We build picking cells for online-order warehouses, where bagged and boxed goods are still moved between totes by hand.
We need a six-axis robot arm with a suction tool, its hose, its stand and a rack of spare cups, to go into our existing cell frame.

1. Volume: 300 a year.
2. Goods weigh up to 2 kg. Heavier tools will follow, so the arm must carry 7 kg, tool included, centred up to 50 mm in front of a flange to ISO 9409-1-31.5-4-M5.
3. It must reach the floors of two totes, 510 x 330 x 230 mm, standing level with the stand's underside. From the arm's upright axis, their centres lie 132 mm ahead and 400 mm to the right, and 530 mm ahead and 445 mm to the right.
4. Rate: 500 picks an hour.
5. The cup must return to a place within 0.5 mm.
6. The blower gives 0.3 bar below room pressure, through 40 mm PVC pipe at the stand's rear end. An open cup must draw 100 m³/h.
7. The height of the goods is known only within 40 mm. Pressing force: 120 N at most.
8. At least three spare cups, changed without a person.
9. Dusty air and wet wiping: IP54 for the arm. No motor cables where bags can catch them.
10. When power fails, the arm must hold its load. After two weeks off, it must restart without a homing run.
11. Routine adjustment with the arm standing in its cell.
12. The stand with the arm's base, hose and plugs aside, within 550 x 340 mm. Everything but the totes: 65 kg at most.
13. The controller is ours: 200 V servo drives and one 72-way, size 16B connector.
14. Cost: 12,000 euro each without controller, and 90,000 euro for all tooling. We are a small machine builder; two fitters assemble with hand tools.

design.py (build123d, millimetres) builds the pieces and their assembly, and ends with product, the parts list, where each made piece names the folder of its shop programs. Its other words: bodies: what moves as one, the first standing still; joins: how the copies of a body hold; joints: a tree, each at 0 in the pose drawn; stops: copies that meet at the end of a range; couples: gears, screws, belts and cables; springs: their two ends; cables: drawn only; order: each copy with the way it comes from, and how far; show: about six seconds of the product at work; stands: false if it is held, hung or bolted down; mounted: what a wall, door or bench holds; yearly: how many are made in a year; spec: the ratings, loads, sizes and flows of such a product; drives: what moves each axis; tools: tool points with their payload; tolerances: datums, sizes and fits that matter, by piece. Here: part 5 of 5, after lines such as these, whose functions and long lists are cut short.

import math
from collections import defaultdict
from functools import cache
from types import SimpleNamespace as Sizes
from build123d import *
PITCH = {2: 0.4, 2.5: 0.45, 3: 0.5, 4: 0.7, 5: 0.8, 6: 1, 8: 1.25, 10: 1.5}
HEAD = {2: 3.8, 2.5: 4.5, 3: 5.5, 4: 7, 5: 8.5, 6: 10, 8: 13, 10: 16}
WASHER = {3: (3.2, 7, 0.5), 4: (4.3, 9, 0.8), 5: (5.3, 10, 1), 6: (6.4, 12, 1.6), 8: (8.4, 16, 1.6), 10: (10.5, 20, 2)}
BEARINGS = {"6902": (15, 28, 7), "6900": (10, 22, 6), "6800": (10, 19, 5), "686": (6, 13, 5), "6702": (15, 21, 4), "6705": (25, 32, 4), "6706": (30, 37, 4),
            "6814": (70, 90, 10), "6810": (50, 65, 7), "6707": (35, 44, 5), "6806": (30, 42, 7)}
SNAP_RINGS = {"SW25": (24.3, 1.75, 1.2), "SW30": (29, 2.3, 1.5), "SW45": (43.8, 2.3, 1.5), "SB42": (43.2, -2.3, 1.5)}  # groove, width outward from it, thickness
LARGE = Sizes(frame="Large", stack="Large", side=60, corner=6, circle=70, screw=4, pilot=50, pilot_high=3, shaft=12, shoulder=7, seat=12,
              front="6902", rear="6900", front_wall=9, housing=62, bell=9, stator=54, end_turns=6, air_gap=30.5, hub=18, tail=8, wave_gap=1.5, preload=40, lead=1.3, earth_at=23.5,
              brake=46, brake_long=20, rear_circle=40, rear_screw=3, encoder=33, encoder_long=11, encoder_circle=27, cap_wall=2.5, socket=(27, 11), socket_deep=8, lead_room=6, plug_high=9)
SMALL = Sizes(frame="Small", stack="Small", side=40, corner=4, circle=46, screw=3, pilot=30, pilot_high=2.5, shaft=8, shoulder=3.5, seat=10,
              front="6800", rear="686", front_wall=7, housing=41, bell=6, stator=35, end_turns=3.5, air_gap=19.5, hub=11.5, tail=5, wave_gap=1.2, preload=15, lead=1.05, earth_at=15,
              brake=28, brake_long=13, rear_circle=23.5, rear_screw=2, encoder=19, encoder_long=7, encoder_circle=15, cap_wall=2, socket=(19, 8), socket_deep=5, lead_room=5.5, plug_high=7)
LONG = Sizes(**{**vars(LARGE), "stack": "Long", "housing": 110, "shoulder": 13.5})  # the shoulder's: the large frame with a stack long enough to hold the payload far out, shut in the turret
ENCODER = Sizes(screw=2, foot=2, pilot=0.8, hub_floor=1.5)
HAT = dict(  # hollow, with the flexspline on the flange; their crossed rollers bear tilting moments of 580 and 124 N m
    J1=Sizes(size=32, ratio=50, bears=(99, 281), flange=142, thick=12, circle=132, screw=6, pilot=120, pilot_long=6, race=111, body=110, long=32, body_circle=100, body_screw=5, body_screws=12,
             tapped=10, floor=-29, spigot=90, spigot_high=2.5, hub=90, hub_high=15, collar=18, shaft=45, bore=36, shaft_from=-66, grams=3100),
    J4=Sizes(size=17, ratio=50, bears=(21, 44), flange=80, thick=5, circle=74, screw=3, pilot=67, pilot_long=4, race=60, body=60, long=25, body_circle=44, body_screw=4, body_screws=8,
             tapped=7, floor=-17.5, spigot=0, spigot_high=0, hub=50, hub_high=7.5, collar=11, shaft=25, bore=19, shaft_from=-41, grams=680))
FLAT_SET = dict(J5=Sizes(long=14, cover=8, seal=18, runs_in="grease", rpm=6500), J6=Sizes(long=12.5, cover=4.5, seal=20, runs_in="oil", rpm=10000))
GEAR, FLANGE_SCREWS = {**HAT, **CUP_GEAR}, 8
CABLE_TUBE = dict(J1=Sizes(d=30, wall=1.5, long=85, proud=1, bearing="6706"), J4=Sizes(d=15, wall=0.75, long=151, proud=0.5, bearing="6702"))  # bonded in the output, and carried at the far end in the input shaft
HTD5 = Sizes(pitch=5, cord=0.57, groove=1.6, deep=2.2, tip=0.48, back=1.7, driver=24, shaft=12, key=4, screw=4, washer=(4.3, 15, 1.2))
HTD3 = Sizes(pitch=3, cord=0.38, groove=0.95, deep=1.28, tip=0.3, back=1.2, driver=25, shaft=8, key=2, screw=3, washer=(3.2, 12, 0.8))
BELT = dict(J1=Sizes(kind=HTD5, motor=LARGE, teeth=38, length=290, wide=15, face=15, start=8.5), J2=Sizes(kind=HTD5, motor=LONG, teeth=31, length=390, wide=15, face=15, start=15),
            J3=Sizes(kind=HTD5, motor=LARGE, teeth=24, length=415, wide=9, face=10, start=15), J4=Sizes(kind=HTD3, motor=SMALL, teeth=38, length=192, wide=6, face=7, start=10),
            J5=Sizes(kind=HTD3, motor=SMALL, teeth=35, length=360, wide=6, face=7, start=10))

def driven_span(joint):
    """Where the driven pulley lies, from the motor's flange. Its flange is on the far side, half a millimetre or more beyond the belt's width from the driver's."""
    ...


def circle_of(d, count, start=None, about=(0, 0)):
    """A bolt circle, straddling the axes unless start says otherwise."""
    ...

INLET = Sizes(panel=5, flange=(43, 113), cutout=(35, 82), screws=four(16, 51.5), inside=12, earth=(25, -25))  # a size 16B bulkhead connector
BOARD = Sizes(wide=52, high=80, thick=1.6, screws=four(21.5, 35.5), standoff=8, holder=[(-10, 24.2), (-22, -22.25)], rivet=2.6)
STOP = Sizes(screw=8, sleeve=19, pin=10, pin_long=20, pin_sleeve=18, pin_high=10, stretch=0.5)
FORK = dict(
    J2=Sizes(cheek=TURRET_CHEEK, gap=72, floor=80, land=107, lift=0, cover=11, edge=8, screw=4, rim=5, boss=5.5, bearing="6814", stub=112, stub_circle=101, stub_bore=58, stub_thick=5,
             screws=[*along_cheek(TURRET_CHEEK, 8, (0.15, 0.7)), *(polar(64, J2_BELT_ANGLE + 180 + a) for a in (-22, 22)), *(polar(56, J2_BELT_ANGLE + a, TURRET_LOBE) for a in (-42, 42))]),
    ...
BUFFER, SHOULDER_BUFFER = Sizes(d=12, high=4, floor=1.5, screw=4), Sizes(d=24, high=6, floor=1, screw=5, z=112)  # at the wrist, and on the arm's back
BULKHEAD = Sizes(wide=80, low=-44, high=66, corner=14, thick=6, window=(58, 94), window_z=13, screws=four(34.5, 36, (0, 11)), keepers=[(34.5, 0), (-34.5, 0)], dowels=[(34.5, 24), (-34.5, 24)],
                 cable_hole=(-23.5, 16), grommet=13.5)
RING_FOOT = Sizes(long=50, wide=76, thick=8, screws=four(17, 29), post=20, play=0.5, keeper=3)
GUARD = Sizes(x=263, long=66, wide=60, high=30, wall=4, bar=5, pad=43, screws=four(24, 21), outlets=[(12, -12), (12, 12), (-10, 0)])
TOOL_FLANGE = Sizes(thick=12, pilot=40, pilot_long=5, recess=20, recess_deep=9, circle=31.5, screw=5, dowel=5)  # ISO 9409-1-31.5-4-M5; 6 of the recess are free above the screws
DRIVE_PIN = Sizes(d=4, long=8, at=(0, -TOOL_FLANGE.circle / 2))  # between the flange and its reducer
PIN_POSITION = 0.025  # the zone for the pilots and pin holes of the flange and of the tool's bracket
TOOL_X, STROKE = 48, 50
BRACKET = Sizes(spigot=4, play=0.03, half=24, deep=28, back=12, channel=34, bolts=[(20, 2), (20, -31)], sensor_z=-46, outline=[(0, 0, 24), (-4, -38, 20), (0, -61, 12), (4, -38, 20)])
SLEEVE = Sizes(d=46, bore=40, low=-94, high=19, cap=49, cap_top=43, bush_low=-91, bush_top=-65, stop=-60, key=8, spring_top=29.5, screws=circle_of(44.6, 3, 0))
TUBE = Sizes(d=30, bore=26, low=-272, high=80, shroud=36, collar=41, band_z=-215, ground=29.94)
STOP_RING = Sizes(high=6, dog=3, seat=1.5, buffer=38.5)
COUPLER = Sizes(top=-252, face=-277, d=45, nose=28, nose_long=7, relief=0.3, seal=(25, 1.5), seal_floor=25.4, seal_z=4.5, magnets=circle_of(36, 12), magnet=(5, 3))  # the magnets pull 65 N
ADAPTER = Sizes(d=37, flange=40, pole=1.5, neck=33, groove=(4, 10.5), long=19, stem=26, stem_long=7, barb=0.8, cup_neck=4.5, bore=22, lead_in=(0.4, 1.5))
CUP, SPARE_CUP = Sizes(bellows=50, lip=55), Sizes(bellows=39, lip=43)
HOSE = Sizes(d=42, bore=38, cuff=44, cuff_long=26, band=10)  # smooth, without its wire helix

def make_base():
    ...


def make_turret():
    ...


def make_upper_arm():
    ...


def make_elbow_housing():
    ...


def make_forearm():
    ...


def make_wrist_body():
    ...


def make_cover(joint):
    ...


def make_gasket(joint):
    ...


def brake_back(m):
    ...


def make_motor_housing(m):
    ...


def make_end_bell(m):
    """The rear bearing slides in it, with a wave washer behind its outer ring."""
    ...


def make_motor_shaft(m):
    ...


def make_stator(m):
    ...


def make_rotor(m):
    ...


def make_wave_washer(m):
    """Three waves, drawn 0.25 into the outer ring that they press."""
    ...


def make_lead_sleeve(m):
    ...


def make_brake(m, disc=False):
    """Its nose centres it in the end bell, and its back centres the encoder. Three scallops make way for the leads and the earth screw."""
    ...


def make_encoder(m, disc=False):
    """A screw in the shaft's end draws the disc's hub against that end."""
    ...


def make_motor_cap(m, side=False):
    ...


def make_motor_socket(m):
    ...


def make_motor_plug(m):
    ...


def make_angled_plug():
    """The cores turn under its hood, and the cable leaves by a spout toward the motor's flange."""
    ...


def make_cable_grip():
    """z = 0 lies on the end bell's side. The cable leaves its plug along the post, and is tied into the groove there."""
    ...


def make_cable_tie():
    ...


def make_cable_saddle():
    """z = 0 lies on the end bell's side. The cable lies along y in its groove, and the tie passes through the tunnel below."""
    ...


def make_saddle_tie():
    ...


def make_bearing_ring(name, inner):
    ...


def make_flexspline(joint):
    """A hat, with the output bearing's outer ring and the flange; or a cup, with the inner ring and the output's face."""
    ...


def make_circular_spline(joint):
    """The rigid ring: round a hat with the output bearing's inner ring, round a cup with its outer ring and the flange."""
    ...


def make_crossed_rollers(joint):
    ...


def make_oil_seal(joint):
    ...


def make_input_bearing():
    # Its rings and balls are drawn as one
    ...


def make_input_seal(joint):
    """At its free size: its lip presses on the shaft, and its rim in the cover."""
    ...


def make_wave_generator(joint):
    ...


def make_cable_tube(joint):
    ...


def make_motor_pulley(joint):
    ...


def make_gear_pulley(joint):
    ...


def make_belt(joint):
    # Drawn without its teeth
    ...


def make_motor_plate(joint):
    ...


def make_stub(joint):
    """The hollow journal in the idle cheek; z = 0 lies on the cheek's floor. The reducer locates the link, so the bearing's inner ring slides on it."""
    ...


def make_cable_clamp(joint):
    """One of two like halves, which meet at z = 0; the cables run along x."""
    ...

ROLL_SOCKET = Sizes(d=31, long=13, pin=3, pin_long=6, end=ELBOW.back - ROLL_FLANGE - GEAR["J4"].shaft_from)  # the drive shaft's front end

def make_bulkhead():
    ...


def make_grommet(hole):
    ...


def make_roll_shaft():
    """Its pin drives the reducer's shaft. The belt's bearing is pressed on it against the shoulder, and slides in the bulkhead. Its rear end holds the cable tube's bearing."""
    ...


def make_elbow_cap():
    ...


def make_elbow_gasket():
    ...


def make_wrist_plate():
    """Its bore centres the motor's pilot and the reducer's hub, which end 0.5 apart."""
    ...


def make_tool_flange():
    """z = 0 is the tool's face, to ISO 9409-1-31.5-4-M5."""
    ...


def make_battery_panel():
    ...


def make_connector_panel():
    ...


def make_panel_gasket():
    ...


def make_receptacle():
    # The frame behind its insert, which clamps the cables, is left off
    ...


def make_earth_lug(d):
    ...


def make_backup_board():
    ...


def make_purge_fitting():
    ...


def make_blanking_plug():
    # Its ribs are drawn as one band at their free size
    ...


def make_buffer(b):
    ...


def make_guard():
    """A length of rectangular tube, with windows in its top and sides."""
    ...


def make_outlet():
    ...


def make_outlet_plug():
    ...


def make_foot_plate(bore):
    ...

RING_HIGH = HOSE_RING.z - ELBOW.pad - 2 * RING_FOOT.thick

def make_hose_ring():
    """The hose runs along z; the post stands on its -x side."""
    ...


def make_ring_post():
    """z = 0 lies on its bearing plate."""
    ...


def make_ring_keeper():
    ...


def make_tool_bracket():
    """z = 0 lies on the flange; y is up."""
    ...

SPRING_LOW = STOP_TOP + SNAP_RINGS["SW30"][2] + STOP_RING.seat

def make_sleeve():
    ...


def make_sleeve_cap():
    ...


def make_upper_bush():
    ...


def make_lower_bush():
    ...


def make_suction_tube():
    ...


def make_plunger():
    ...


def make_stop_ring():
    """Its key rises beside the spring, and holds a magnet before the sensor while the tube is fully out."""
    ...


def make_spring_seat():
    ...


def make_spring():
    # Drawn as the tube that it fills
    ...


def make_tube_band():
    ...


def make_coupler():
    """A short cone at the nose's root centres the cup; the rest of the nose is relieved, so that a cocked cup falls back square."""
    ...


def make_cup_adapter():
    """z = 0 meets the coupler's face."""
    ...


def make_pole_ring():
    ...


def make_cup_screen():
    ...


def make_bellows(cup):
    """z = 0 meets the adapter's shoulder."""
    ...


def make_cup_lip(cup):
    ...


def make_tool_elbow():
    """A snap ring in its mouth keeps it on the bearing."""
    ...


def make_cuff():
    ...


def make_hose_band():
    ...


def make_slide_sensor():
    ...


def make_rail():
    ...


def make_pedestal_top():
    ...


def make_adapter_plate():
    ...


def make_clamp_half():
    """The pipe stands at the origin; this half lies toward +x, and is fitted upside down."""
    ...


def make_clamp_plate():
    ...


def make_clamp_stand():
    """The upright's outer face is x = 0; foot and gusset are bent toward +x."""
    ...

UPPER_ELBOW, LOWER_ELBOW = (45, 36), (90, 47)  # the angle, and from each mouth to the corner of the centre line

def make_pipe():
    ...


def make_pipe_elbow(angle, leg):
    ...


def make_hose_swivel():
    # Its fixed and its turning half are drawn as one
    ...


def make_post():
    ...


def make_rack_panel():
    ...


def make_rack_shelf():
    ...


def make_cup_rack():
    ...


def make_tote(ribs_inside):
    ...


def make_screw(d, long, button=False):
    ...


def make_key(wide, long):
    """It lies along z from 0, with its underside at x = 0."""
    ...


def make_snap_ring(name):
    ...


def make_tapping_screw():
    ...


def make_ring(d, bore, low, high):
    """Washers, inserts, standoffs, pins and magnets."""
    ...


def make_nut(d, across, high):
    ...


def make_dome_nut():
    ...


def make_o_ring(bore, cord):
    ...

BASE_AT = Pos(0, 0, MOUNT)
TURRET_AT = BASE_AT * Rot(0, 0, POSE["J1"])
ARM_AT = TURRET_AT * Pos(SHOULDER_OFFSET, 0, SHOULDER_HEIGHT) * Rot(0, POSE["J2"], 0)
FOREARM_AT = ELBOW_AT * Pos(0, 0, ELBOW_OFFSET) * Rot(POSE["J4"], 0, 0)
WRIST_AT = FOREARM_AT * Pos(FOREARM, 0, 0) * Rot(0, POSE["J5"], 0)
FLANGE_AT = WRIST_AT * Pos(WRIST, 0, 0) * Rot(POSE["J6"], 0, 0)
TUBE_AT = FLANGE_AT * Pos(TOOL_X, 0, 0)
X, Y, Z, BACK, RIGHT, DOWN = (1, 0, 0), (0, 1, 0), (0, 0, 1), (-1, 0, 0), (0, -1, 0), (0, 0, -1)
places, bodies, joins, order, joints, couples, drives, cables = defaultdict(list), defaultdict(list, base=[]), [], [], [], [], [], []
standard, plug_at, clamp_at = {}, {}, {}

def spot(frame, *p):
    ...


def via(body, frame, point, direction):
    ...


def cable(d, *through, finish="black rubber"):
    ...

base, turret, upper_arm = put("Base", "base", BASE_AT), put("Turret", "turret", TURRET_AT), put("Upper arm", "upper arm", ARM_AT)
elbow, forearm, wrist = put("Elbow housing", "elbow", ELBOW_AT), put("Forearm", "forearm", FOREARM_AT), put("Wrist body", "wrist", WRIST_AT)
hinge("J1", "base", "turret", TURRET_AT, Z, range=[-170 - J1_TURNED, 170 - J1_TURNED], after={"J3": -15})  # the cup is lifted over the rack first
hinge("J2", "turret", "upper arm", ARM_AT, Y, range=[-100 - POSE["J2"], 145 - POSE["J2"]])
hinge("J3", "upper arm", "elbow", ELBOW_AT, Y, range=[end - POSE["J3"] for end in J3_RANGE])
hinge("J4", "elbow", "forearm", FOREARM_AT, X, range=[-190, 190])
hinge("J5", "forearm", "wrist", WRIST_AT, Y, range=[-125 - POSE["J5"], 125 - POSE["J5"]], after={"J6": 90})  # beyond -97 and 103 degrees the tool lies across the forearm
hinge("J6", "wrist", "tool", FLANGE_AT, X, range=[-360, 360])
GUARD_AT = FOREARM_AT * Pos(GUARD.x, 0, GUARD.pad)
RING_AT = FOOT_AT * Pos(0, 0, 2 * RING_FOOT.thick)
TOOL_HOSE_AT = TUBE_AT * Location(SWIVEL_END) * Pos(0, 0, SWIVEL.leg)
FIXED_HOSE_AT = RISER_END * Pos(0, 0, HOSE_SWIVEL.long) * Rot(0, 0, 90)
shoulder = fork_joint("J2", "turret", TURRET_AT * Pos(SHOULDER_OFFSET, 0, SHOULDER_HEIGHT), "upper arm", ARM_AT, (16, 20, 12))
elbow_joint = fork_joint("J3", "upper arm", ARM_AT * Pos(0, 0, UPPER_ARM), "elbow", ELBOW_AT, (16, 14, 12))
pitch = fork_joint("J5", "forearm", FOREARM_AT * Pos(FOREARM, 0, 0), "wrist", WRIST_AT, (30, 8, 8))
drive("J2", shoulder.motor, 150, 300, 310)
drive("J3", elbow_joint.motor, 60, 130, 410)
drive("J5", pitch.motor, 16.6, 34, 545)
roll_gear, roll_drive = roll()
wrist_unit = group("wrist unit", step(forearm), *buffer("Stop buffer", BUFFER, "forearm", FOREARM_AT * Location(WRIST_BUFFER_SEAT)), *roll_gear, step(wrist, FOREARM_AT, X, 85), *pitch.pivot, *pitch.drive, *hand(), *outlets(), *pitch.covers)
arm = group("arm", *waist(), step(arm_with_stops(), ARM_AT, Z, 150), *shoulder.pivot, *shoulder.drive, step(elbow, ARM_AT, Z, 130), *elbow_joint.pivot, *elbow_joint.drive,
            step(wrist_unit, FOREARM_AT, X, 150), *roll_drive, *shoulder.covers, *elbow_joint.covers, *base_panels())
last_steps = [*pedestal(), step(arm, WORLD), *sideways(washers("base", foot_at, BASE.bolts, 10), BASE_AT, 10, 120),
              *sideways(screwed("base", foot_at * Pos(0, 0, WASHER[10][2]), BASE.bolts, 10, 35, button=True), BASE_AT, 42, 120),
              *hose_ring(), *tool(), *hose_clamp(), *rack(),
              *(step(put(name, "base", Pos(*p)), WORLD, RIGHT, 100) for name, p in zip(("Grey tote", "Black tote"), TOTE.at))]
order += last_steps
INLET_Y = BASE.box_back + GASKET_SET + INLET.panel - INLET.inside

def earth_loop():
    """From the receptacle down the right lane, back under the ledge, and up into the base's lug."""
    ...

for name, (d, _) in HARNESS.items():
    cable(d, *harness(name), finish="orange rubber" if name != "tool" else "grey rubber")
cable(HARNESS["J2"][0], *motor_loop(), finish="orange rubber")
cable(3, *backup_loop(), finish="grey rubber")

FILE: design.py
cable(2.5, via("base", BASE_AT, (9, INLET_Y, 112), RIGHT), via("base", BASE_AT, (17, INLET_Y - 8, 112), X), via("base", BASE_AT, (INLET.earth[0], INLET_Y + 2, 112), Y), finish="green plastic")
cable(2.5, *earth_loop(), finish="green plastic")
for p in GUARD.outlets[:-1]:
    cable(1.5, via("forearm", GUARD_AT, (GUARD.outlets[-1][0] + 3, p[1] / 4, -8), DOWN), via("forearm", GUARD_AT, (*p, -8), Z), finish="grey rubber")
cable(3.5, via("forearm", GUARD_AT, (GUARD.outlets[-1][0] + 14, 0, 22), X), via("forearm", GUARD_AT, (45, 14, 22), (1, 0.3, 0)), via("forearm", FOREARM_AT, (385, 18, 56), (1, -0.2, -0.1)),
      via("wrist", WRIST_AT, (52, -8, 42), (1, -0.6, -0.4)), via("tool", FLANGE_AT, (-6, -38, -4), DOWN), via("tool", FLANGE_AT, (-8, -32, -52), (-0.2, 0.4, -1)),
      via("tool", FLANGE_AT, (-26, -14, -74), (-1, 0.6, 0)), via("tool", FLANGE_AT, (-41, -3, -59), (0, 0.3, 1)), via("tool", FLANGE_AT, (-12, 0, BRACKET.sensor_z), X))
cable(HOSE.d, via("base", FIXED_HOSE_AT, (0, 0, HOSE.cuff_long), Z), via("base", BASE_AT, (-105, 150, 250), (1, 0.3, 0.6)), via("turret", TURRET_AT, (-165, 62, 470), (0, 0, 1)),
      via("upper arm", ARM_AT, (-200, 22, 420), (0.1, -0.1, 1)), via("hose ring", RING_AT, (0, 0, RING_HIGH + 12), (1, 0, 0.3)),
      via("forearm", FOREARM_AT, (170, 0, 164), X),
      via("swivel", TOOL_HOSE_AT, (0, 0, HOSE.cuff_long), DOWN), finish="#1c2230 rubber")


def copies(name, piece):
    return [frame * piece for frame in places[name]]


if __name__ == "__main__":
    assembly = Compound(children=[
        *copies("Base", make_base()),  # Base
        *copies("Turret", make_turret()),  # Turret
        *copies("Upper arm", make_upper_arm()),  # Upper arm
        *copies("Elbow housing", make_elbow_housing()),  # Elbow housing
        *copies("Forearm", make_forearm()),  # Forearm
        *copies("Wrist body", make_wrist_body()),  # Wrist body
        *copies("J2 cover", make_cover("J2")),  # J2 cover
        *copies("J2 cover gasket", make_gasket("J2")),  # J2 cover gasket
        *copies("J2 cable clamp", make_cable_clamp("J2")),  # J2 cable clamp
        *copies("J2 stub", make_stub("J2")),  # J2 stub
        *copies("J3 cover", make_cover("J3")),  # J3 cover
        *copies("J3 cover gasket", make_gasket("J3")),  # J3 cover gasket
        *copies("J3 cable clamp", make_cable_clamp("J3")),  # J3 cable clamp
        *copies("J3 stub", make_stub("J3")),  # J3 stub
        *copies("J5 cover", make_cover("J5")),  # J5 cover
        *copies("J5 cover gasket", make_gasket("J5")),  # J5 cover gasket
        *copies("J5 cable clamp", make_cable_clamp("J5")),  # J5 cable clamp
        *copies("J5 stub", make_stub("J5")),  # J5 stub
        *copies("Large motor housing", make_motor_housing(LARGE)),  # Large motor housing
        *copies("Large end bell", make_end_bell(LARGE)),  # Large end bell
        *copies("Large motor shaft", make_motor_shaft(LARGE)),  # Large motor shaft
        *copies("Large motor cap", make_motor_cap(LARGE)),  # Large motor cap
        *copies("Large motor cap, side entry", make_motor_cap(LARGE, side=True)),  # Large motor cap, side entry
        *copies("Large motor pulley", make_motor_pulley("J1")),  # Large motor pulley
        *copies("J3 motor pulley", make_motor_pulley("J3")),  # J3 motor pulley
        *copies("Large stator", make_stator(LARGE)),  # Large stator
        *copies("Large rotor", make_rotor(LARGE)),  # Large rotor
        *copies("Large brake", make_brake(LARGE)),  # Large brake
        *copies("Large brake disc", make_brake(LARGE, disc=True)),  # Large brake disc
        *copies("Large encoder", make_encoder(LARGE)),  # Large encoder
        *copies("Large encoder disc", make_encoder(LARGE, disc=True)),  # Large encoder disc
        *copies("Small motor housing", make_motor_housing(SMALL)),  # Small motor housing
        *copies("Small end bell", make_end_bell(SMALL)),  # Small end bell
        *copies("Small motor shaft", make_motor_shaft(SMALL)),  # Small motor shaft
        *copies("Small motor cap", make_motor_cap(SMALL)),  # Small motor cap
        *copies("Small motor cap, side entry", make_motor_cap(SMALL, side=True)),  # Small motor cap, side entry
        *copies("Small motor pulley", make_motor_pulley("J5")),  # Small motor pulley
        *copies("Small stator", make_stator(SMALL)),  # Small stator
        *copies("Small rotor", make_rotor(SMALL)),  # Small rotor
        *copies("Small brake", make_brake(SMALL)),  # Small brake
        *copies("Small brake disc", make_brake(SMALL, disc=True)),  # Small brake disc
        *copies("Small encoder", make_encoder(SMALL)),  # Small encoder
        *copies("Small encoder disc", make_encoder(SMALL, disc=True)),  # Small encoder disc
        *copies("J1 flexspline", make_flexspline("J1")),  # J1 flexspline
        *copies("J1 circular spline", make_circular_spline("J1")),  # J1 circular spline
        *copies("J1 wave generator", make_wave_generator("J1")),  # J1 wave generator
        *copies("J1 crossed rollers", make_crossed_rollers("J1")),  # J1 crossed rollers
        *copies("J1 oil seal", make_oil_seal("J1")),  # J1 oil seal
        *copies("J2 flexspline", make_flexspline("J2")),  # J2 flexspline
        *copies("J2 circular spline", make_circular_spline("J2")),  # J2 circular spline
        *copies("J2 wave generator", make_wave_generator("J2")),  # J2 wave generator
        *copies("J2 crossed rollers", make_crossed_rollers("J2")),  # J2 crossed rollers
        *copies("J2 oil seal", make_oil_seal("J2")),  # J2 oil seal
        *copies("J3 flexspline", make_flexspline("J3")),  # J3 flexspline
        *copies("J3 circular spline", make_circular_spline("J3")),  # J3 circular spline
        *copies("J3 wave generator", make_wave_generator("J3")),  # J3 wave generator
        *copies("J3 crossed rollers", make_crossed_rollers("J3")),  # J3 crossed rollers
        *copies("J3 oil seal", make_oil_seal("J3")),  # J3 oil seal
        *copies("J4 flexspline", make_flexspline("J4")),  # J4 flexspline
        *copies("J4 circular spline", make_circular_spline("J4")),  # J4 circular spline
        *copies("J4 wave generator", make_wave_generator("J4")),  # J4 wave generator
        *copies("J4 crossed rollers", make_crossed_rollers("J4")),  # J4 crossed rollers
        *copies("J4 oil seal", make_oil_seal("J4")),  # J4 oil seal
        *copies("J5 flexspline", make_flexspline("J5")),  # J5 flexspline
        *copies("J5 circular spline", make_circular_spline("J5")),  # J5 circular spline

        *copies("J5 wave generator", make_wave_generator("J5")),  # J5 wave generator
        *copies("J5 crossed rollers", make_crossed_rollers("J5")),  # J5 crossed rollers
        *copies("J5 oil seal", make_oil_seal("J5")),  # J5 oil seal
        *copies("J5 input bearing", make_input_bearing()),  # J5 input bearing
        *copies("J5 input seal", make_input_seal("J5")),  # J5 input seal
        *copies("J6 flexspline", make_flexspline("J6")),  # J6 flexspline
        *copies("J6 circular spline", make_circular_spline("J6")),  # J6 circular spline
        *copies("J6 wave generator", make_wave_generator("J6")),  # J6 wave generator
        *copies("J6 crossed rollers", make_crossed_rollers("J6")),  # J6 crossed rollers
        *copies("J6 oil seal", make_oil_seal("J6")),  # J6 oil seal
        *copies("J6 input bearing", make_input_bearing()),  # J6 input bearing
        *copies("J6 input seal", make_input_seal("J6")),  # J6 input seal
        *copies("Bearing 6902 inner ring", make_bearing_ring("6902", inner=True)),  # Bearing 6902 inner ring
        *copies("Bearing 6902 outer ring", make_bearing_ring("6902", inner=False)),  # Bearing 6902 outer ring
        *copies("Bearing 6800 inner ring", make_bearing_ring("6800", inner=True)),  # Bearing 6800 inner ring
        *copies("Bearing 6800 outer ring", make_bearing_ring("6800", inner=False)),  # Bearing 6800 outer ring
        *copies("Bearing 6702 inner ring", make_bearing_ring("6702", inner=True)),  # Bearing 6702 inner ring
        *copies("Bearing 6702 outer ring", make_bearing_ring("6702", inner=False)),  # Bearing 6702 outer ring
        *copies("Bearing 6705 inner ring", make_bearing_ring("6705", inner=True)),  # Bearing 6705 inner ring
        *copies("Bearing 6705 outer ring", make_bearing_ring("6705", inner=False)),  # Bearing 6705 outer ring
        *copies("Bearing 6706 inner ring", make_bearing_ring("6706", inner=True)),  # Bearing 6706 inner ring
        *copies("Bearing 6706 outer ring", make_bearing_ring("6706", inner=False)),  # Bearing 6706 outer ring
        *copies("Bearing 6900 inner ring", make_bearing_ring("6900", inner=True)),  # Bearing 6900 inner ring
        *copies("Bearing 6900 outer ring", make_bearing_ring("6900", inner=False)),  # Bearing 6900 outer ring
        *copies("Bearing 686 inner ring", make_bearing_ring("686", inner=True)),  # Bearing 686 inner ring
        *copies("Bearing 686 outer ring", make_bearing_ring("686", inner=False)),  # Bearing 686 outer ring
        *copies("Bearing 6814 inner ring", make_bearing_ring("6814", inner=True)),  # Bearing 6814 inner ring
        *copies("Bearing 6814 outer ring", make_bearing_ring("6814", inner=False)),  # Bearing 6814 outer ring
        *copies("Bearing 6810 inner ring", make_bearing_ring("6810", inner=True)),  # Bearing 6810 inner ring
        *copies("Bearing 6810 outer ring", make_bearing_ring("6810", inner=False)),  # Bearing 6810 outer ring
        *copies("Bearing 6707 inner ring", make_bearing_ring("6707", inner=True)),  # Bearing 6707 inner ring
        *copies("Bearing 6707 outer ring", make_bearing_ring("6707", inner=False)),  # Bearing 6707 outer ring
        *copies("Bearing 6806 inner ring", make_bearing_ring("6806", inner=True)),  # Bearing 6806 inner ring
        *copies("Bearing 6806 outer ring", make_bearing_ring("6806", inner=False)),  # Bearing 6806 outer ring
        *copies("J1 pulley", make_gear_pulley("J1")),  # J1 pulley
        *copies("J2 pulley", make_gear_pulley("J2")),  # J2 pulley
        *copies("J3 pulley", make_gear_pulley("J3")),  # J3 pulley
        *copies("J4 pulley", make_gear_pulley("J4")),  # J4 pulley
        *copies("Wrist pulley", make_gear_pulley("J5")),  # Wrist pulley
        *copies("Key 4x4x12", make_key(4, 12)),  # Key 4x4x12
        *copies("Key 4x4x10", make_key(4, 10)),  # Key 4x4x10
        *copies("Key 4x4x8", make_key(4, 8)),  # Key 4x4x8
        *copies("Key 2x2x8", make_key(2, 8)),  # Key 2x2x8
        *copies("Key 2x2x6", make_key(2, 6)),  # Key 2x2x6
        *copies("End washer M4", make_ring(HTD5.washer[1], HTD5.washer[0], 0, HTD5.washer[2])),  # End washer M4
        *copies("End washer M3", make_ring(HTD3.washer[1], HTD3.washer[0], 0, HTD3.washer[2])),  # End washer M3
        *copies("Snap ring SW25", make_snap_ring("SW25")),  # Snap ring SW25
        *copies("Snap ring SW30", make_snap_ring("SW30")),  # Snap ring SW30
        *copies("Snap ring SW45", make_snap_ring("SW45")),  # Snap ring SW45
        *copies("Snap ring SB42", make_snap_ring("SB42")),  # Snap ring SB42
        *copies("J1 belt", make_belt("J1")),  # J1 belt
        *copies("J2 belt", make_belt("J2")),  # J2 belt
        *copies("J3 belt", make_belt("J3")),  # J3 belt
        *copies("J4 belt", make_belt("J4")),  # J4 belt
        *copies("J5 belt", make_belt("J5")),  # J5 belt
        *copies("J1 motor plate", make_motor_plate("J1")),  # J1 motor plate
        *copies("J2 motor plate", make_motor_plate("J2")),  # J2 motor plate
        *copies("J3 motor plate", make_motor_plate("J3")),  # J3 motor plate
        *copies("J5 motor plate", make_motor_plate("J5")),  # J5 motor plate
        *copies("J1 cable tube", make_cable_tube("J1")),  # J1 cable tube
        *copies("J4 cable tube", make_cable_tube("J4")),  # J4 cable tube
        *copies("Large motor socket", make_motor_socket(LARGE)),  # Large motor socket
        *copies("Large motor plug", make_motor_plug(LARGE)),  # Large motor plug
        *copies("Small motor socket", make_motor_socket(SMALL)),  # Small motor socket
        *copies("Small motor plug", make_motor_plug(SMALL)),  # Small motor plug
        *copies("Small motor plug, angled", make_angled_plug()),  # Small motor plug, angled
        *copies("Long motor housing", make_motor_housing(LONG)),  # Long motor housing
        *copies("Long motor shaft", make_motor_shaft(LONG)),  # Long motor shaft
        *copies("Long stator", make_stator(LONG)),  # Long stator
        *copies("Long rotor", make_rotor(LONG)),  # Long rotor
        *copies("Lead sleeve", make_lead_sleeve(SMALL)),  # Lead sleeve
        *copies("Large lead sleeve", make_lead_sleeve(LARGE)),  # Large lead sleeve
        *copies("Large wave washer", make_wave_washer(LARGE)),  # Large wave washer
        *copies("Large earth lug", make_earth_lug(LARGE.rear_screw)),  # Large earth lug
        *copies("Small wave washer", make_wave_washer(SMALL)),  # Small wave washer
        *copies("Small earth lug", make_earth_lug(SMALL.rear_screw)),  # Small earth lug
        *copies("J6 cable grip", make_cable_grip()),  # J6 cable grip
        *copies("Cable tie", make_cable_tie()),  # Cable tie
        *copies("J4 cable grip", make_cable_saddle()),  # J4 cable grip
        *copies("J4 cable tie", make_saddle_tie()),  # J4 cable tie
        *copies("Grommet", make_grommet(BULKHEAD.grommet)),  # Grommet
        *copies("Waist grommet", make_grommet(CABLE_TUBE["J1"].d - 2 * CABLE_TUBE["J1"].wall)),  # Waist grommet
        *copies("Bulkhead", make_bulkhead()),  # Bulkhead
        *copies("Roll drive shaft", make_roll_shaft()),  # Roll drive shaft
        *copies("Elbow cap", make_elbow_cap()),  # Elbow cap
        *copies("Elbow gasket", make_elbow_gasket()),  # Elbow gasket
        *copies("Wrist plate", make_wrist_plate()),  # Wrist plate
        *copies("Tool flange", make_tool_flange()),  # Tool flange
        *copies("Battery panel", make_battery_panel()),  # Battery panel
        *copies("Connector panel", make_connector_panel()),  # Connector panel
        *copies("Panel gasket", make_panel_gasket()),  # Panel gasket
        *copies("Harness receptacle", make_receptacle()),  # Harness receptacle
        *copies("Earth lug", make_earth_lug(4)),  # Earth lug
        *copies("Encoder backup board", make_backup_board()),  # Encoder backup board
        *copies("Standoff", make_ring(4.2, 3, 0, BOARD.standoff)),  # Standoff
        *copies("Purge fitting", make_purge_fitting()),  # Purge fitting
        *copies("Blanking plug", make_blanking_plug()),  # Blanking plug
        *copies("Stop buffer", make_buffer(BUFFER)),  # Stop buffer
        *copies("Shoulder buffer", make_buffer(SHOULDER_BUFFER)),  # Shoulder buffer
        *copies("Stop sleeve", make_ring(STOP.sleeve, HEAD[STOP.screw] - STOP.stretch, 0, STOP.screw)),  # Stop sleeve
        *copies("Elbow stop sleeve", make_ring(STOP.pin_sleeve, STOP.pin - STOP.stretch, 0, STOP.pin_high)),  # Elbow stop sleeve
        *copies("Outlet guard", make_guard()),  # Outlet guard
        *copies("Tool outlet", make_outlet()),  # Tool outlet
        *copies("Sensor plug", make_outlet_plug()),  # Sensor plug
        *copies("Ring foot", make_foot_plate(RING_FOOT.post + 10)),  # Ring foot
        *copies("Ring bearing plate", make_foot_plate(RING_FOOT.post)),  # Ring bearing plate
        *copies("Hose ring", make_hose_ring()),  # Hose ring
        *copies("Ring post", make_ring_post()),  # Ring post
        *copies("Ring keeper", make_ring_keeper()),  # Ring keeper
        *copies("Drive pin", make_ring(DRIVE_PIN.d, 0, 0, DRIVE_PIN.long)),  # Drive pin
        *copies("Tool bracket", make_tool_bracket()),  # Tool bracket
        *copies("Dowel", make_ring(TOOL_FLANGE.dowel, 0, 0, 14)),  # Dowel
        *copies("Slide sensor", make_slide_sensor()),  # Slide sensor
        *copies("Sensor nut", make_nut(8, 13, 4)),  # Sensor nut
        *copies("Guide sleeve", make_sleeve()),  # Guide sleeve
        *copies("Sleeve cap", make_sleeve_cap()),  # Sleeve cap
        *copies("Upper bush", make_upper_bush()),  # Upper bush
        *copies("Lower bush", make_lower_bush()),  # Lower bush
        *copies("Tapping screw", make_tapping_screw()),  # Tapping screw
        *copies("Suction tube", make_suction_tube()),  # Suction tube
        *copies("Plunger", make_plunger()),  # Plunger
        *copies("Stop ring", make_stop_ring()),  # Stop ring
        *copies("Slide buffer", make_ring(STOP_RING.buffer, TUBE.shroud - STOP.stretch, SLEEVE.bush_top, SLEEVE.stop)),  # Slide buffer
        *copies("Spring seat", make_spring_seat()),  # Spring seat
        *copies("Return spring", make_spring()),  # Return spring
        *copies("Tube band", make_tube_band()),  # Tube band
        *copies("Cup coupler", make_coupler()),  # Cup coupler
        *copies("Magnet", make_ring(COUPLER.magnet[0], 0, 0, COUPLER.magnet[1])),  # Magnet
        *copies("Coupler O-ring", make_o_ring(*COUPLER.seal)),  # Coupler O-ring
        *copies("Swivel O-ring", make_o_ring(TUBE.d, 1.5)),  # Swivel O-ring
        *copies("Tool elbow", make_tool_elbow()),  # Tool elbow
        *copies("Cup adapter", make_cup_adapter()),  # Cup adapter
        *copies("Pole ring", make_pole_ring()),  # Pole ring
        *copies("Cup screen", make_cup_screen()),  # Cup screen
        *copies("Cup bellows", make_bellows(CUP)),  # Cup bellows
        *copies("Cup lip", make_cup_lip(CUP)),  # Cup lip
        *copies("Spare cup bellows", make_bellows(SPARE_CUP)),  # Spare cup bellows
        *copies("Spare cup lip", make_cup_lip(SPARE_CUP)),  # Spare cup lip
        *copies("Hose cuff", make_cuff()),  # Hose cuff
        *copies("Hose band", make_hose_band()),  # Hose band
        *copies("Hose swivel", make_hose_swivel()),  # Hose swivel
        *copies("Pipe elbow 45", make_pipe_elbow(*UPPER_ELBOW)),  # Pipe elbow 45
        *copies("Pipe elbow 90", make_pipe_elbow(*LOWER_ELBOW)),  # Pipe elbow 90
        *copies("Riser pipe", make_pipe()),  # Riser pipe
        *copies("Clamp half", make_clamp_half()),  # Clamp half
        *copies("Clamp plate", make_clamp_plate()),  # Clamp plate
        *copies("Clamp stand", make_clamp_stand()),  # Clamp stand
        *copies("Nut M6", make_dome_nut()),  # Nut M6
        *copies("Pedestal rail", make_rail()),  # Pedestal rail
        *copies("Pedestal top", make_pedestal_top()),  # Pedestal top
        *copies("Adapter plate", make_adapter_plate()),  # Adapter plate
        *copies("Cell post", make_post()),  # Cell post
        *copies("Rack panel", make_rack_panel()),  # Rack panel
        *copies("Rack shelf", make_rack_shelf()),  # Rack shelf
        *copies("Cup rack", make_cup_rack()),  # Cup rack
        *copies("Grey tote", make_tote(ribs_inside=False)),  # Grey tote
        *copies("Black tote", make_tote(ribs_inside=True)),  # Black tote
        *copies("Button screw M3x6", make_screw(3, 6, button=True)),  # Button screw M3x6
        *copies("Button screw M3x8", make_screw(3, 8, button=True)),  # Button screw M3x8
        *copies("Button screw M4x6", make_screw(4, 6, button=True)),  # Button screw M4x6
        *copies("Button screw M4x10", make_screw(4, 10, button=True)),  # Button screw M4x10
        *copies("Button screw M4x12", make_screw(4, 12, button=True)),  # Button screw M4x12
        *copies("Button screw M5x6", make_screw(5, 6, button=True)),  # Button screw M5x6
        *copies("Button screw M5x8", make_screw(5, 8, button=True)),  # Button screw M5x8
        *copies("Button screw M5x25", make_screw(5, 25, button=True)),  # Button screw M5x25
        *copies("Button screw M5x30", make_screw(5, 30, button=True)),  # Button screw M5x30
        *copies("Button screw M6x12", make_screw(6, 12, button=True)),  # Button screw M6x12
        *copies("Button screw M6x16", make_screw(6, 16, button=True)),  # Button screw M6x16
        *copies("Button screw M8x20", make_screw(8, 20, button=True)),  # Button screw M8x20
        *copies("Button screw M8x30", make_screw(8, 30, button=True)),  # Button screw M8x30
        *copies("Button screw M10x35", make_screw(10, 35, button=True)),  # Button screw M10x35
        *copies("Screw M2x5", make_screw(2, 5)),  # Screw M2x5
        *copies("Screw M2x6", make_screw(2, 6)),  # Screw M2x6
        *copies("Screw M2x16", make_screw(2, 16)),  # Screw M2x16
        *copies("Screw M3x6", make_screw(3, 6)),  # Screw M3x6
        *copies("Screw M3x8", make_screw(3, 8)),  # Screw M3x8
        *copies("Screw M3x10", make_screw(3, 10)),  # Screw M3x10
        *copies("Screw M3x12", make_screw(3, 12)),  # Screw M3x12
        *copies("Screw M3x14", make_screw(3, 14)),  # Screw M3x14
        *copies("Screw M3x16", make_screw(3, 16)),  # Screw M3x16
        *copies("Screw M3x20", make_screw(3, 20)),  # Screw M3x20
        *copies("Screw M3x25", make_screw(3, 25)),  # Screw M3x25
        *copies("Screw M3x30", make_screw(3, 30)),  # Screw M3x30
        *copies("Screw M4x6", make_screw(4, 6)),  # Screw M4x6
        *copies("Screw M4x8", make_screw(4, 8)),  # Screw M4x8
        *copies("Screw M4x12", make_screw(4, 12)),  # Screw M4x12
        *copies("Screw M4x14", make_screw(4, 14)),  # Screw M4x14
        *copies("Screw M4x16", make_screw(4, 16)),  # Screw M4x16
        *copies("Screw M4x20", make_screw(4, 20)),  # Screw M4x20
        *copies("Screw M5x12", make_screw(5, 12)),  # Screw M5x12
        *copies("Screw M5x14", make_screw(5, 14)),  # Screw M5x14
        *copies("Screw M5x16", make_screw(5, 16)),  # Screw M5x16
        *copies("Screw M5x20", make_screw(5, 20)),  # Screw M5x20
        *copies("Screw M5x40", make_screw(5, 40)),  # Screw M5x40
        *copies("Screw M6x20", make_screw(6, 20)),  # Screw M6x20
        *copies("Screw M6x80", make_screw(6, 80)),  # Screw M6x80
        *copies("Screw M8x12", make_screw(8, 12)),  # Screw M8x12
        *copies("Screw M8x20", make_screw(8, 20)),  # Screw M8x20
        *copies("Dowel 3x6", make_ring(ROLL_SOCKET.pin, 0, 0, ROLL_SOCKET.pin_long)),  # Dowel 3x6
        *copies("Dowel 3x8", make_ring(3, 0, 0, 8)),  # Dowel 3x8
        *copies("Dowel 4x12", make_ring(4, 0, 0, 12)),  # Dowel 4x12
        *copies("Dowel 6x35", make_ring(6, 0, 0, 35)),  # Dowel 6x35
        *copies("Dowel 10x20", make_ring(10, 0, 0, 20)),  # Dowel 10x20
        *copies("Washer M5", make_ring(WASHER[5][1], WASHER[5][0], 0, WASHER[5][2])),  # Washer M5
        *copies("Washer M6", make_ring(WASHER[6][1], WASHER[6][0], 0, WASHER[6][2])),  # Washer M6
        *copies("Washer M8", make_ring(WASHER[8][1], WASHER[8][0], 0, WASHER[8][2])),  # Washer M8
        *copies("Washer M10", make_ring(WASHER[10][1], WASHER[10][0], 0, WASHER[10][2])),  # Washer M10
    ])

CAST, ALUMINIUM, SHEET, STEEL, NYLON = "aluminium A356", "aluminium 6061-T6", "aluminium 5052-H32", "mild steel S235", "PA12"
BLACK, GREY, ANODISED = "#1b1e23 paint", "#6c7890 plastic", "#232733 anodised aluminium"


def made(name, material, finish):
    return name, {"folder": name.lower().replace(",", "").replace(" ", "_"), "material": material, "finish": finish}


def bought(name, what, **more):
    return name, {"bought": what, **more}


def male(d, pitch, start, end):
    return [{"male": True, "d": d, "pitch": pitch, "from": [0, 0, start], "to": [0, 0, end]}]


def motor_parts(stack, watts, torque, speed, stator, rotor):
    motor = f"frameless servo motor 200 V {watts} W, {torque} N m, to {speed} rpm"
    return [bought(f"{stack} stator", motor, finish="copper", material="copper", grams=stator), bought(f"{stack} rotor", motor, finish="nickel", material=STEEL, grams=rotor)]


def female(d, points, start, end):
    return [{"male": False, "d": d, "pitch": PITCH[d], "from": [u, v, start], "to": [u, v, end]} for u, v in points]


def tail_parts(m, watts, torque, brake):
    size, outer = m.frame, BEARINGS[m.rear][1]
    holding, encoder = f"spring-applied brake 24 V {watts} W, {torque} N m", f"multi-turn absolute kit encoder 5 V, 17 bit, battery-backed, {size.lower()} frame"
    threads = female(ENCODER.screw, circle_of(m.encoder_circle, 2), brake_back(m), brake_back(m) + 5)
    return [bought(f"{size} brake", holding, finish="blackened steel", material=STEEL, grams=brake, threads=threads), bought(f"{size} brake disc", holding, finish="steel", material=STEEL, grams=brake // 12),
            bought(f"{size} encoder", encoder, finish="green plastic", material="PBT-GF30", grams=brake // 12), bought(f"{size} encoder disc", encoder, finish="steel", material=STEEL, grams=brake // 50),
            bought(f"{size} wave washer", f"wave spring washer for a {outer} mm bearing, {m.preload} N", finish="blackened steel", material="spring steel", grams=round(outer ** 2 / 2200, 2), flexible=True),
            bought(f"{size} earth lug", f"ring terminal M{m.rear_screw}", finish="tin", material="copper", grams=m.rear_screw / 10)]


def gear_parts(joint):
    g, (rated, peak) = GEAR[joint], GEAR[joint].bears
    unit = f"strain wave reducer built to order round a size {g.size} set, {g.ratio}:1, {rated} N m rated and {peak} peak, with crossed roller bearing{' and hollow shaft' * (joint in HAT)}, flange {g.flange}"
    if joint in FLAT_SET:
        unit += f", {g.long + g.hub_high:g} long, sealed and filled with {FLAT_SET[joint].runs_in}, input to {FLAT_SET[joint].rpm} rpm"
    part = lambda name, share, finish="steel", material="alloy steel 42CrMo4", **more: bought(f"{joint} {name}", unit, finish=finish, material=material, grams=round(share * g.grams, 1), **more)
    outer, inner = ("flexspline", "circular spline")[::1 if joint in HAT else -1]
    end = {"threads": female(BELT[joint].kind.screw, [(0, 0)], tip := FORK[joint].lift + driven_span(joint)[0] + g.seat, tip - 2.5 * BELT[joint].kind.screw)} if joint in FORK else {}
    shares = {"flexspline": 0.28, "circular spline": 0.5, "wave generator": 0.2} if joint in HAT else {"flexspline": 0.24, "circular spline": 0.48, "wave generator": 0.27}
    return [part(outer, shares[outer]), part(inner, shares[inner], threads=female(g.body_screw, circle_of(g.body_circle, g.body_screws), -g.long, g.tapped - g.long)),
            part("wave generator", shares["wave generator"], **end), part("crossed rollers", 0.01), part("oil seal", 0.001, "black rubber", "rubber NBR"),
            *([part("input bearing", 0.01, material="bearing steel 100Cr6"), part("input seal", 0.001, "black rubber", "rubber FKM")] if joint in FLAT_SET else [])]


def bearing_parts(name):
    bore, outer, wide = BEARINGS[name]
    grams = 0.0042 * (outer ** 2 - bore ** 2) * wide
    listed = name in ("6902", "6900", "6800", "686")
    more = lambda share: {} if listed else dict(finish="steel", material="bearing steel 100Cr6", grams=round(share * grams, 1))
    return [bought(f"Bearing {name} {part} ring", f"BEARING {name}" if listed else f"sealed ball bearing {name}-2RS, {bore} x {outer} x {wide}", **more(share)) for part, share in (("inner", 0.35), ("outer", 0.65))]


def in_position(*features):
    """Pilots and pin holes that go together at once, each by its diameter and a point on its axis."""
    return {"features": [{"at": list(point), "d": d, "position": PIN_POSITION} for d, point in features]}


pieces = dict([
    made("Base", CAST, BLACK),
    made("Turret", CAST, BLACK),
    made("Upper arm", CAST, BLACK),
    made("Elbow housing", CAST, BLACK),
    made("Forearm", CAST, BLACK),
    made("Wrist body", CAST, BLACK),
    made("J2 cover", "PC-ABS V0", "#1b1e23 plastic"),
    made("J2 cover gasket", "rubber NBR", "black rubber"),
    made("J2 cable clamp", NYLON, "white plastic"),
    made("J2 stub", ALUMINIUM, "aluminium"),
    made("J3 cover", "PC-ABS V0", "#1b1e23 plastic"),
    made("J3 cover gasket", "rubber NBR", "black rubber"),
    made("J3 cable clamp", NYLON, "white plastic"),
    made("J3 stub", ALUMINIUM, "aluminium"),
    made("J5 cover", "PC-ABS V0", "#1b1e23 plastic"),
    made("J5 cover gasket", "rubber NBR", "black rubber"),
    made("J5 cable clamp", NYLON, "white plastic"),
    made("J5 stub", ALUMINIUM, "aluminium"),
    made("Large motor housing", ALUMINIUM, "aluminium"),
    made("Large end bell", ALUMINIUM, "aluminium"),
    made("Large motor shaft", "steel C45", "steel"),
    made("Large motor cap", "PBT-GF30 V0", "#b02020 plastic"),
    made("Large motor cap, side entry", "PBT-GF30 V0", "#b02020 plastic"),
    made("Large motor pulley", ALUMINIUM, "aluminium"),
    made("J3 motor pulley", ALUMINIUM, "aluminium"),
    made("Small motor housing", ALUMINIUM, "aluminium"),
    made("Small end bell", ALUMINIUM, "aluminium"),
    made("Small motor shaft", "steel C45", "steel"),
    made("Small motor cap", "PBT-GF30 V0", "#b02020 plastic"),
    made("Small motor cap, side entry", "PBT-GF30 V0", "#b02020 plastic"),
    made("Small motor pulley", ALUMINIUM, "aluminium"),
    made("J1 pulley", ALUMINIUM, "aluminium"),
    made("J2 pulley", ALUMINIUM, "aluminium"),
    made("J3 pulley", ALUMINIUM, "aluminium"),
    made("J4 pulley", ALUMINIUM, "aluminium"),
    made("Wrist pulley", ALUMINIUM, "aluminium"),
    *(bought(f"Key {w}x{w}x{long}", f"parallel key DIN 6885 A {w} x {w} x {long}", finish="steel", material="steel C45", grams=round(0.007 * w * w * long, 1)) for w, long in ((4, 12), (4, 10), (4, 8), (2, 8), (2, 6))),
    *(bought(f"End washer M{kind.screw}", "wide washer {} x {} x {}".format(*kind.washer), finish="zinc steel", material=STEEL, grams=kind.washer[2]) for kind in (HTD5, HTD3)),
    *(bought(f"Snap ring {name}", f"snap ring {name}", finish="blackened steel", material="spring steel", grams=round(0.024 * groove * abs(wide) * thick, 1), flexible=True) for name, (groove, wide, thick) in SNAP_RINGS.items()),
    made("J1 motor plate", STEEL, "zinc steel"),
    made("J2 motor plate", STEEL, "zinc steel"),
    made("J3 motor plate", STEEL, "zinc steel"),
    made("J5 motor plate", STEEL, "zinc steel"),
    made("J1 cable tube", ALUMINIUM, "aluminium"),
    made("J4 cable tube", ALUMINIUM, "aluminium"),
    bought("Large motor socket", "crimp connector, socket, 16 ways at 3 mm, 250 V 8.5 A", finish="black plastic", material="PBT-GF30", grams=4),
    bought("Large motor plug", "crimp connector, keyed latching plug, 16 ways at 3 mm, 250 V 8.5 A", finish="black plastic", material="PBT-GF30", grams=6),
    bought("Small motor socket", "crimp connector, socket, 16 ways at 2 mm, 250 V 4 A", finish="black plastic", material="PBT-GF30", grams=2),
    bought("Small motor plug", "crimp connector, keyed latching plug, 16 ways at 2 mm, 250 V 4 A", finish="black plastic", material="PBT-GF30", grams=3),
    bought("Small motor plug, angled", "crimp connector, keyed latching plug with angled hood, 16 ways at 2 mm, 250 V 4 A", finish="black plastic", material="PBT-GF30", grams=4),
    made("Long motor housing", ALUMINIUM, "aluminium"),
    made("Long motor shaft", "steel C45", "steel"),
    bought("Lead sleeve", "silicone insulating sleeve 1.35 x 0.5, 8 long", finish="white rubber", material="silicone", grams=0.03),
    bought("Large lead sleeve", "silicone insulating sleeve 1.6 x 0.4, 11 long", finish="white rubber", material="silicone", grams=0.04),
    made("J6 cable grip", NYLON, "white plastic"),
    bought("Cable tie", "cable tie 2.5 wide", finish="black plastic", material="PA6", grams=0.2, flexible=True),
    bought("Grommet", "cable grommet for a 13.5 mm hole", finish="black rubber", material="rubber", grams=0.4),
    bought("Waist grommet", "cable grommet for a 27 mm hole", finish="black rubber", material="rubber", grams=0.9),
    made("Bulkhead", ALUMINIUM, "aluminium"),
    made("Roll drive shaft", "steel C45", "steel"),
    bought("Dowel 3x6", "grooved dowel pin DIN 1472 3 x 6", finish="steel", material=STEEL, grams=0.3),
    made("Elbow cap", "PC-ABS V0", "#1b1e23 plastic"),
    made("Elbow gasket", "rubber NBR", "black rubber"),
    made("Wrist plate", ALUMINIUM, ANODISED),
    made("Tool flange", "stainless steel 303", "stainless steel"),
    made("Battery panel", SHEET, BLACK),
    made("Connector panel", SHEET, BLACK),
    made("Panel gasket", "rubber NBR", "black rubber"),
    bought("Harness receptacle", "bulkhead connector size 16B, 72 contacts 250 V 10 A", finish="grey paint", material="aluminium A380", grams=190),
    bought("Earth lug", "ring terminal M4", finish="tin", material="copper", grams=1),
    made("Encoder backup board", "FR4", "green plastic"),
    bought("Standoff", "STANDOFF M3x8"),
    bought("Purge fitting", "air coupling plug with check valve, M8", finish="chrome", material="brass C360", grams=22, threads=male(8, 1.25, 0, -6)),
    bought("Blanking plug", "ribbed sealing plug for a 6.6 mm hole", finish="black rubber", material="rubber NBR", grams=0.4),
    bought("Stop buffer", "rubber buffer 12 x 4 with washer", finish="grey rubber", material="rubber", grams=1),
    bought("Shoulder buffer", "urethane buffer 24 x 6 with washer, 90 Shore A", finish="grey rubber", material="TPU", grams=4),
    bought("Stop sleeve", "urethane buffer sleeve 19 x 12.5 x 8, 90 Shore A", finish="black rubber", material="TPU", grams=1.5),
    bought("Elbow stop sleeve", "urethane buffer sleeve 18 x 9.5 x 10, 90 Shore A", finish="black rubber", material="TPU", grams=2.2),
    made("Outlet guard", "aluminium 6063-T6", ANODISED),
    bought("Tool outlet", "M8 panel socket, 4 contacts 30 V 3 A, M10x1 thread", finish="chrome", material="brass C360", grams=10, threads=male(10, 1, 0, -8)),
    bought("Sensor plug", "M8 angled plug, 4 contacts 30 V 3 A", finish="black plastic", material="TPU", grams=5),
    made("Ring foot", "acetal (POM)", "#20242c plastic"),
    made("Ring bearing plate", "acetal (POM)", "#20242c plastic"),
    made("Hose ring", "acetal (POM)", "#20242c plastic"),
    made("Ring post", ALUMINIUM, "#20242c anodised aluminium"),
    made("Ring keeper", "stainless steel 304", "stainless steel"),
    bought("Drive pin", "ISO2338 4x8"),
    made("Tool bracket", ALUMINIUM, ANODISED),
    bought("Dowel", "ISO2338 5x14"),
    bought("Slide sensor", "magnetic proximity sensor M8x1, 24 V PNP", finish="stainless steel", material="stainless steel 303", grams=12, threads=male(8, 1, 22, -8)),
    bought("Sensor nut", "lock nut M8x1, 13 across", finish="stainless steel", material="stainless steel 303", grams=3, threads=[{"male": False, "d": 8, "pitch": 1, "from": [0, 0, 0], "to": [0, 0, 4]}]),
    made("Guide sleeve", NYLON, GREY),
    made("Sleeve cap", NYLON, GREY),
    made("Upper bush", "PA6", "white plastic"),
    made("Lower bush", "PA6", "white plastic"),
    bought("Tapping screw", "TAPPING 2.2x9.5"),
    made("Suction tube", ALUMINIUM, ANODISED),
    made("Plunger", ALUMINIUM, ANODISED),
    made("Stop ring", NYLON, GREY),
    made("Return spring", "stainless steel 304", "stainless steel"),
    made("Tube band", ALUMINIUM, "#6c7890 anodised aluminium"),
    made("Cup coupler", ALUMINIUM, ANODISED),
    bought("Magnet", "MAGNET 5x3"),
    bought("Coupler O-ring", "ORING 25x1.5"),
    bought("Swivel O-ring", "ORING 30x1.5"),
    made("Tool elbow", NYLON, GREY),
    made("Cup adapter", ALUMINIUM, ANODISED),
    made("Pole ring", STEEL, "zinc steel"),
    made("Cup screen", "stainless steel 304", "stainless steel"),
    bought("Cup bellows", "bellows suction cup 55 mm with bag lip", finish="#8fe040 rubber", material="TPU", grams=9),
    bought("Cup lip", "bellows suction cup 55 mm with bag lip", finish="#6f9be8 rubber", material="silicone", grams=7),
    bought("Spare cup bellows", "bellows suction cup 43 mm with bag lip", finish="#8fe040 rubber", material="TPU", grams=6),
    bought("Spare cup lip", "bellows suction cup 43 mm with bag lip", finish="#6f9be8 rubber", material="silicone", grams=4),
    bought("Hose cuff", "polyurethane cuff for 38 mm vacuum hose", finish="#1c2230 rubber", material="TPU", grams=10),
    bought("Hose band", "worm-drive hose clip 32-50 mm", finish="stainless steel", material="stainless steel 304", grams=20),
    bought("Hose swivel", "ball-bearing hose swivel, d 40 spigot to 38 mm hose", finish="#20242c plastic", material="PVC", grams=60),
    bought("Pipe elbow 45", "PVC elbow 45 degrees, d 40", finish="#20242c plastic", material="PVC", grams=70),
    bought("Pipe elbow 90", "PVC elbow 90 degrees, d 40", finish="#20242c plastic", material="PVC", grams=75),
    made("Riser pipe", "PVC", "#20242c plastic"),
    made("Clamp half", "acetal (POM)", "#39414f plastic"),
    made("Clamp plate", STEEL, BLACK),
    made("Clamp stand", STEEL, BLACK),
    bought("Nut M6", "DIN1587 M6"),
    made("Pedestal rail", STEEL, BLACK),
    made("Pedestal top", STEEL, "#66738c paint"),
    made("Adapter plate", ALUMINIUM, "aluminium"),
    made("Cell post", "aluminium 6063-T6", "aluminium"),
    made("Rack panel", "acetal (POM)", "#20242c plastic"),
    made("Rack shelf", SHEET, BLACK),
    made("Cup rack", "acetal (POM)", "#20242c plastic"),
    made("J4 cable grip", NYLON, "white plastic"),
    bought("J4 cable tie", "cable tie 2.5 wide", finish="black plastic", material="PA6", grams=0.1, flexible=True),
    made("Spring seat", "stainless steel 304", "stainless steel"),
    bought("Slide buffer", "urethane buffer sleeve 38.5 x 35.5 x 5, 80 Shore A", finish="black rubber", material="TPU", grams=1),
    bought("Grey tote", "stacking tote 510 x 330 x 230", finish="#7d8898 plastic", material="PP", grams=1500, prop=True),
    bought("Black tote", "stacking tote 510 x 330 x 230, conductive", finish="#1a2030 plastic", material="PP", grams=1500, prop=True),
    *motor_parts("Long", 600, 1.91, 6000, 1135, 305),
    *motor_parts("Large", 400, 1.27, 6000, 520, 130),
    *motor_parts("Small", 100, 0.32, 9000, 130, 32),
    *tail_parts(LARGE, 10, 1.91, 225),
    *tail_parts(SMALL, 5, 0.32, 50),
    *(part for joint in GEAR for part in gear_parts(joint)),
    *(part for name in BEARINGS for part in bearing_parts(name)),
    *(bought(f"{joint} belt", f"toothed belt HTD {b.length}-{b.kind.pitch}M-{b.wide}", finish="black rubber", material="rubber CR", grams=round(b.length * b.wide * b.kind.pitch / 1400, 1)) for joint, b in BELT.items()),

    *(bought(name, what) for name, what in standard.items()),
])

product = {
    "name": "Six-axis suction piece-picking robot",
    "yearly": 300,
    "pieces": pieces,
    "bodies": dict(bodies),
    "joins": joins,
    "joints": joints,
    "couples": couples,
    "drives": drives,
    "stops": [{"joint": "tool slide", "at": 0, "between": ["Slide buffer-1", "Lower bush-1"]}, {"joint": "tool slide", "at": STROKE, "between": ["Plunger-1", "Guide sleeve-1"]}],
    "springs": [{"copy": "Return spring-1", "from": ["tube", spot(TUBE_AT, 0, 0, SPRING_LOW)], "to": ["tool", spot(TUBE_AT, 0, 0, SLEEVE.spring_top)]}],
    "cables": cables,
    "order": order,
    "tools": [{"on": "Tool flange-1", "at": spot(FLANGE_AT, 0, 0, 0), "payload_kg": 7}],
    "tolerances": {"together": [["Adapter plate", "Pedestal top"]],  # their two dowel holes are reamed through both plates at once
                   "Tool flange": in_position((GEAR["J6"].race, (0, 0, -TOOL_FLANGE.thick - 1)), (TOOL_FLANGE.recess, (0, 0, -1)),
                                              (TOOL_FLANGE.dowel, (0, TOOL_FLANGE.circle / 2, -1)), (DRIVE_PIN.d, (*DRIVE_PIN.at, -1))),
                   "Tool bracket": in_position((TOOL_FLANGE.recess - BRACKET.play, (0, 0, -1)), (TOOL_FLANGE.dowel, (0, TOOL_FLANGE.circle / 2, 1)))},
    "stands": False,
    # The cell's frame holds rails, posts and panel; the totes only stand on its conveyor
    "mounted": ["Pedestal rail-1", "Pedestal rail-2", "Cell post-1", "Cell post-2", "Rack panel-1", "Grey tote-1", "Black tote-1"],
    "show": [{"move": {"J2": 9, "J3": 12, "J5": -21}, "seconds": 0.8},
             {"move": {"J2": 12, "J3": 13, "J5": -25, "tool slide": 30}, "seconds": 0.4},
             {"move": {"J2": -4, "J3": -12, "J5": 16, "tool slide": 0}, "seconds": 0.9},
             {"move": {"J1": 35, "J2": 8, "J3": -22, "J4": 25, "J5": 22, "J6": -40}, "seconds": 1.1},
             {"move": {"J2": 18, "J3": -4, "J4": 0, "J5": -14, "J6": 0}, "seconds": 0.9},
             {"move": {"J2": 6, "J3": -20, "J5": 14}, "seconds": 0.7},
             {"move": {"J1": 0, "J2": 0, "J3": 0, "J5": 0}, "seconds": 1.1}],
    "spec": {"grams": 52500, "flows": [{"of": "air", "bar": 0.3, "bore": 20, "in": spot(TUBE_AT, 0, 0, COUPLER.face - ADAPTER.long + 5), "out": spot(TOOL_HOSE_AT, 0, 0, 0)}]},
}
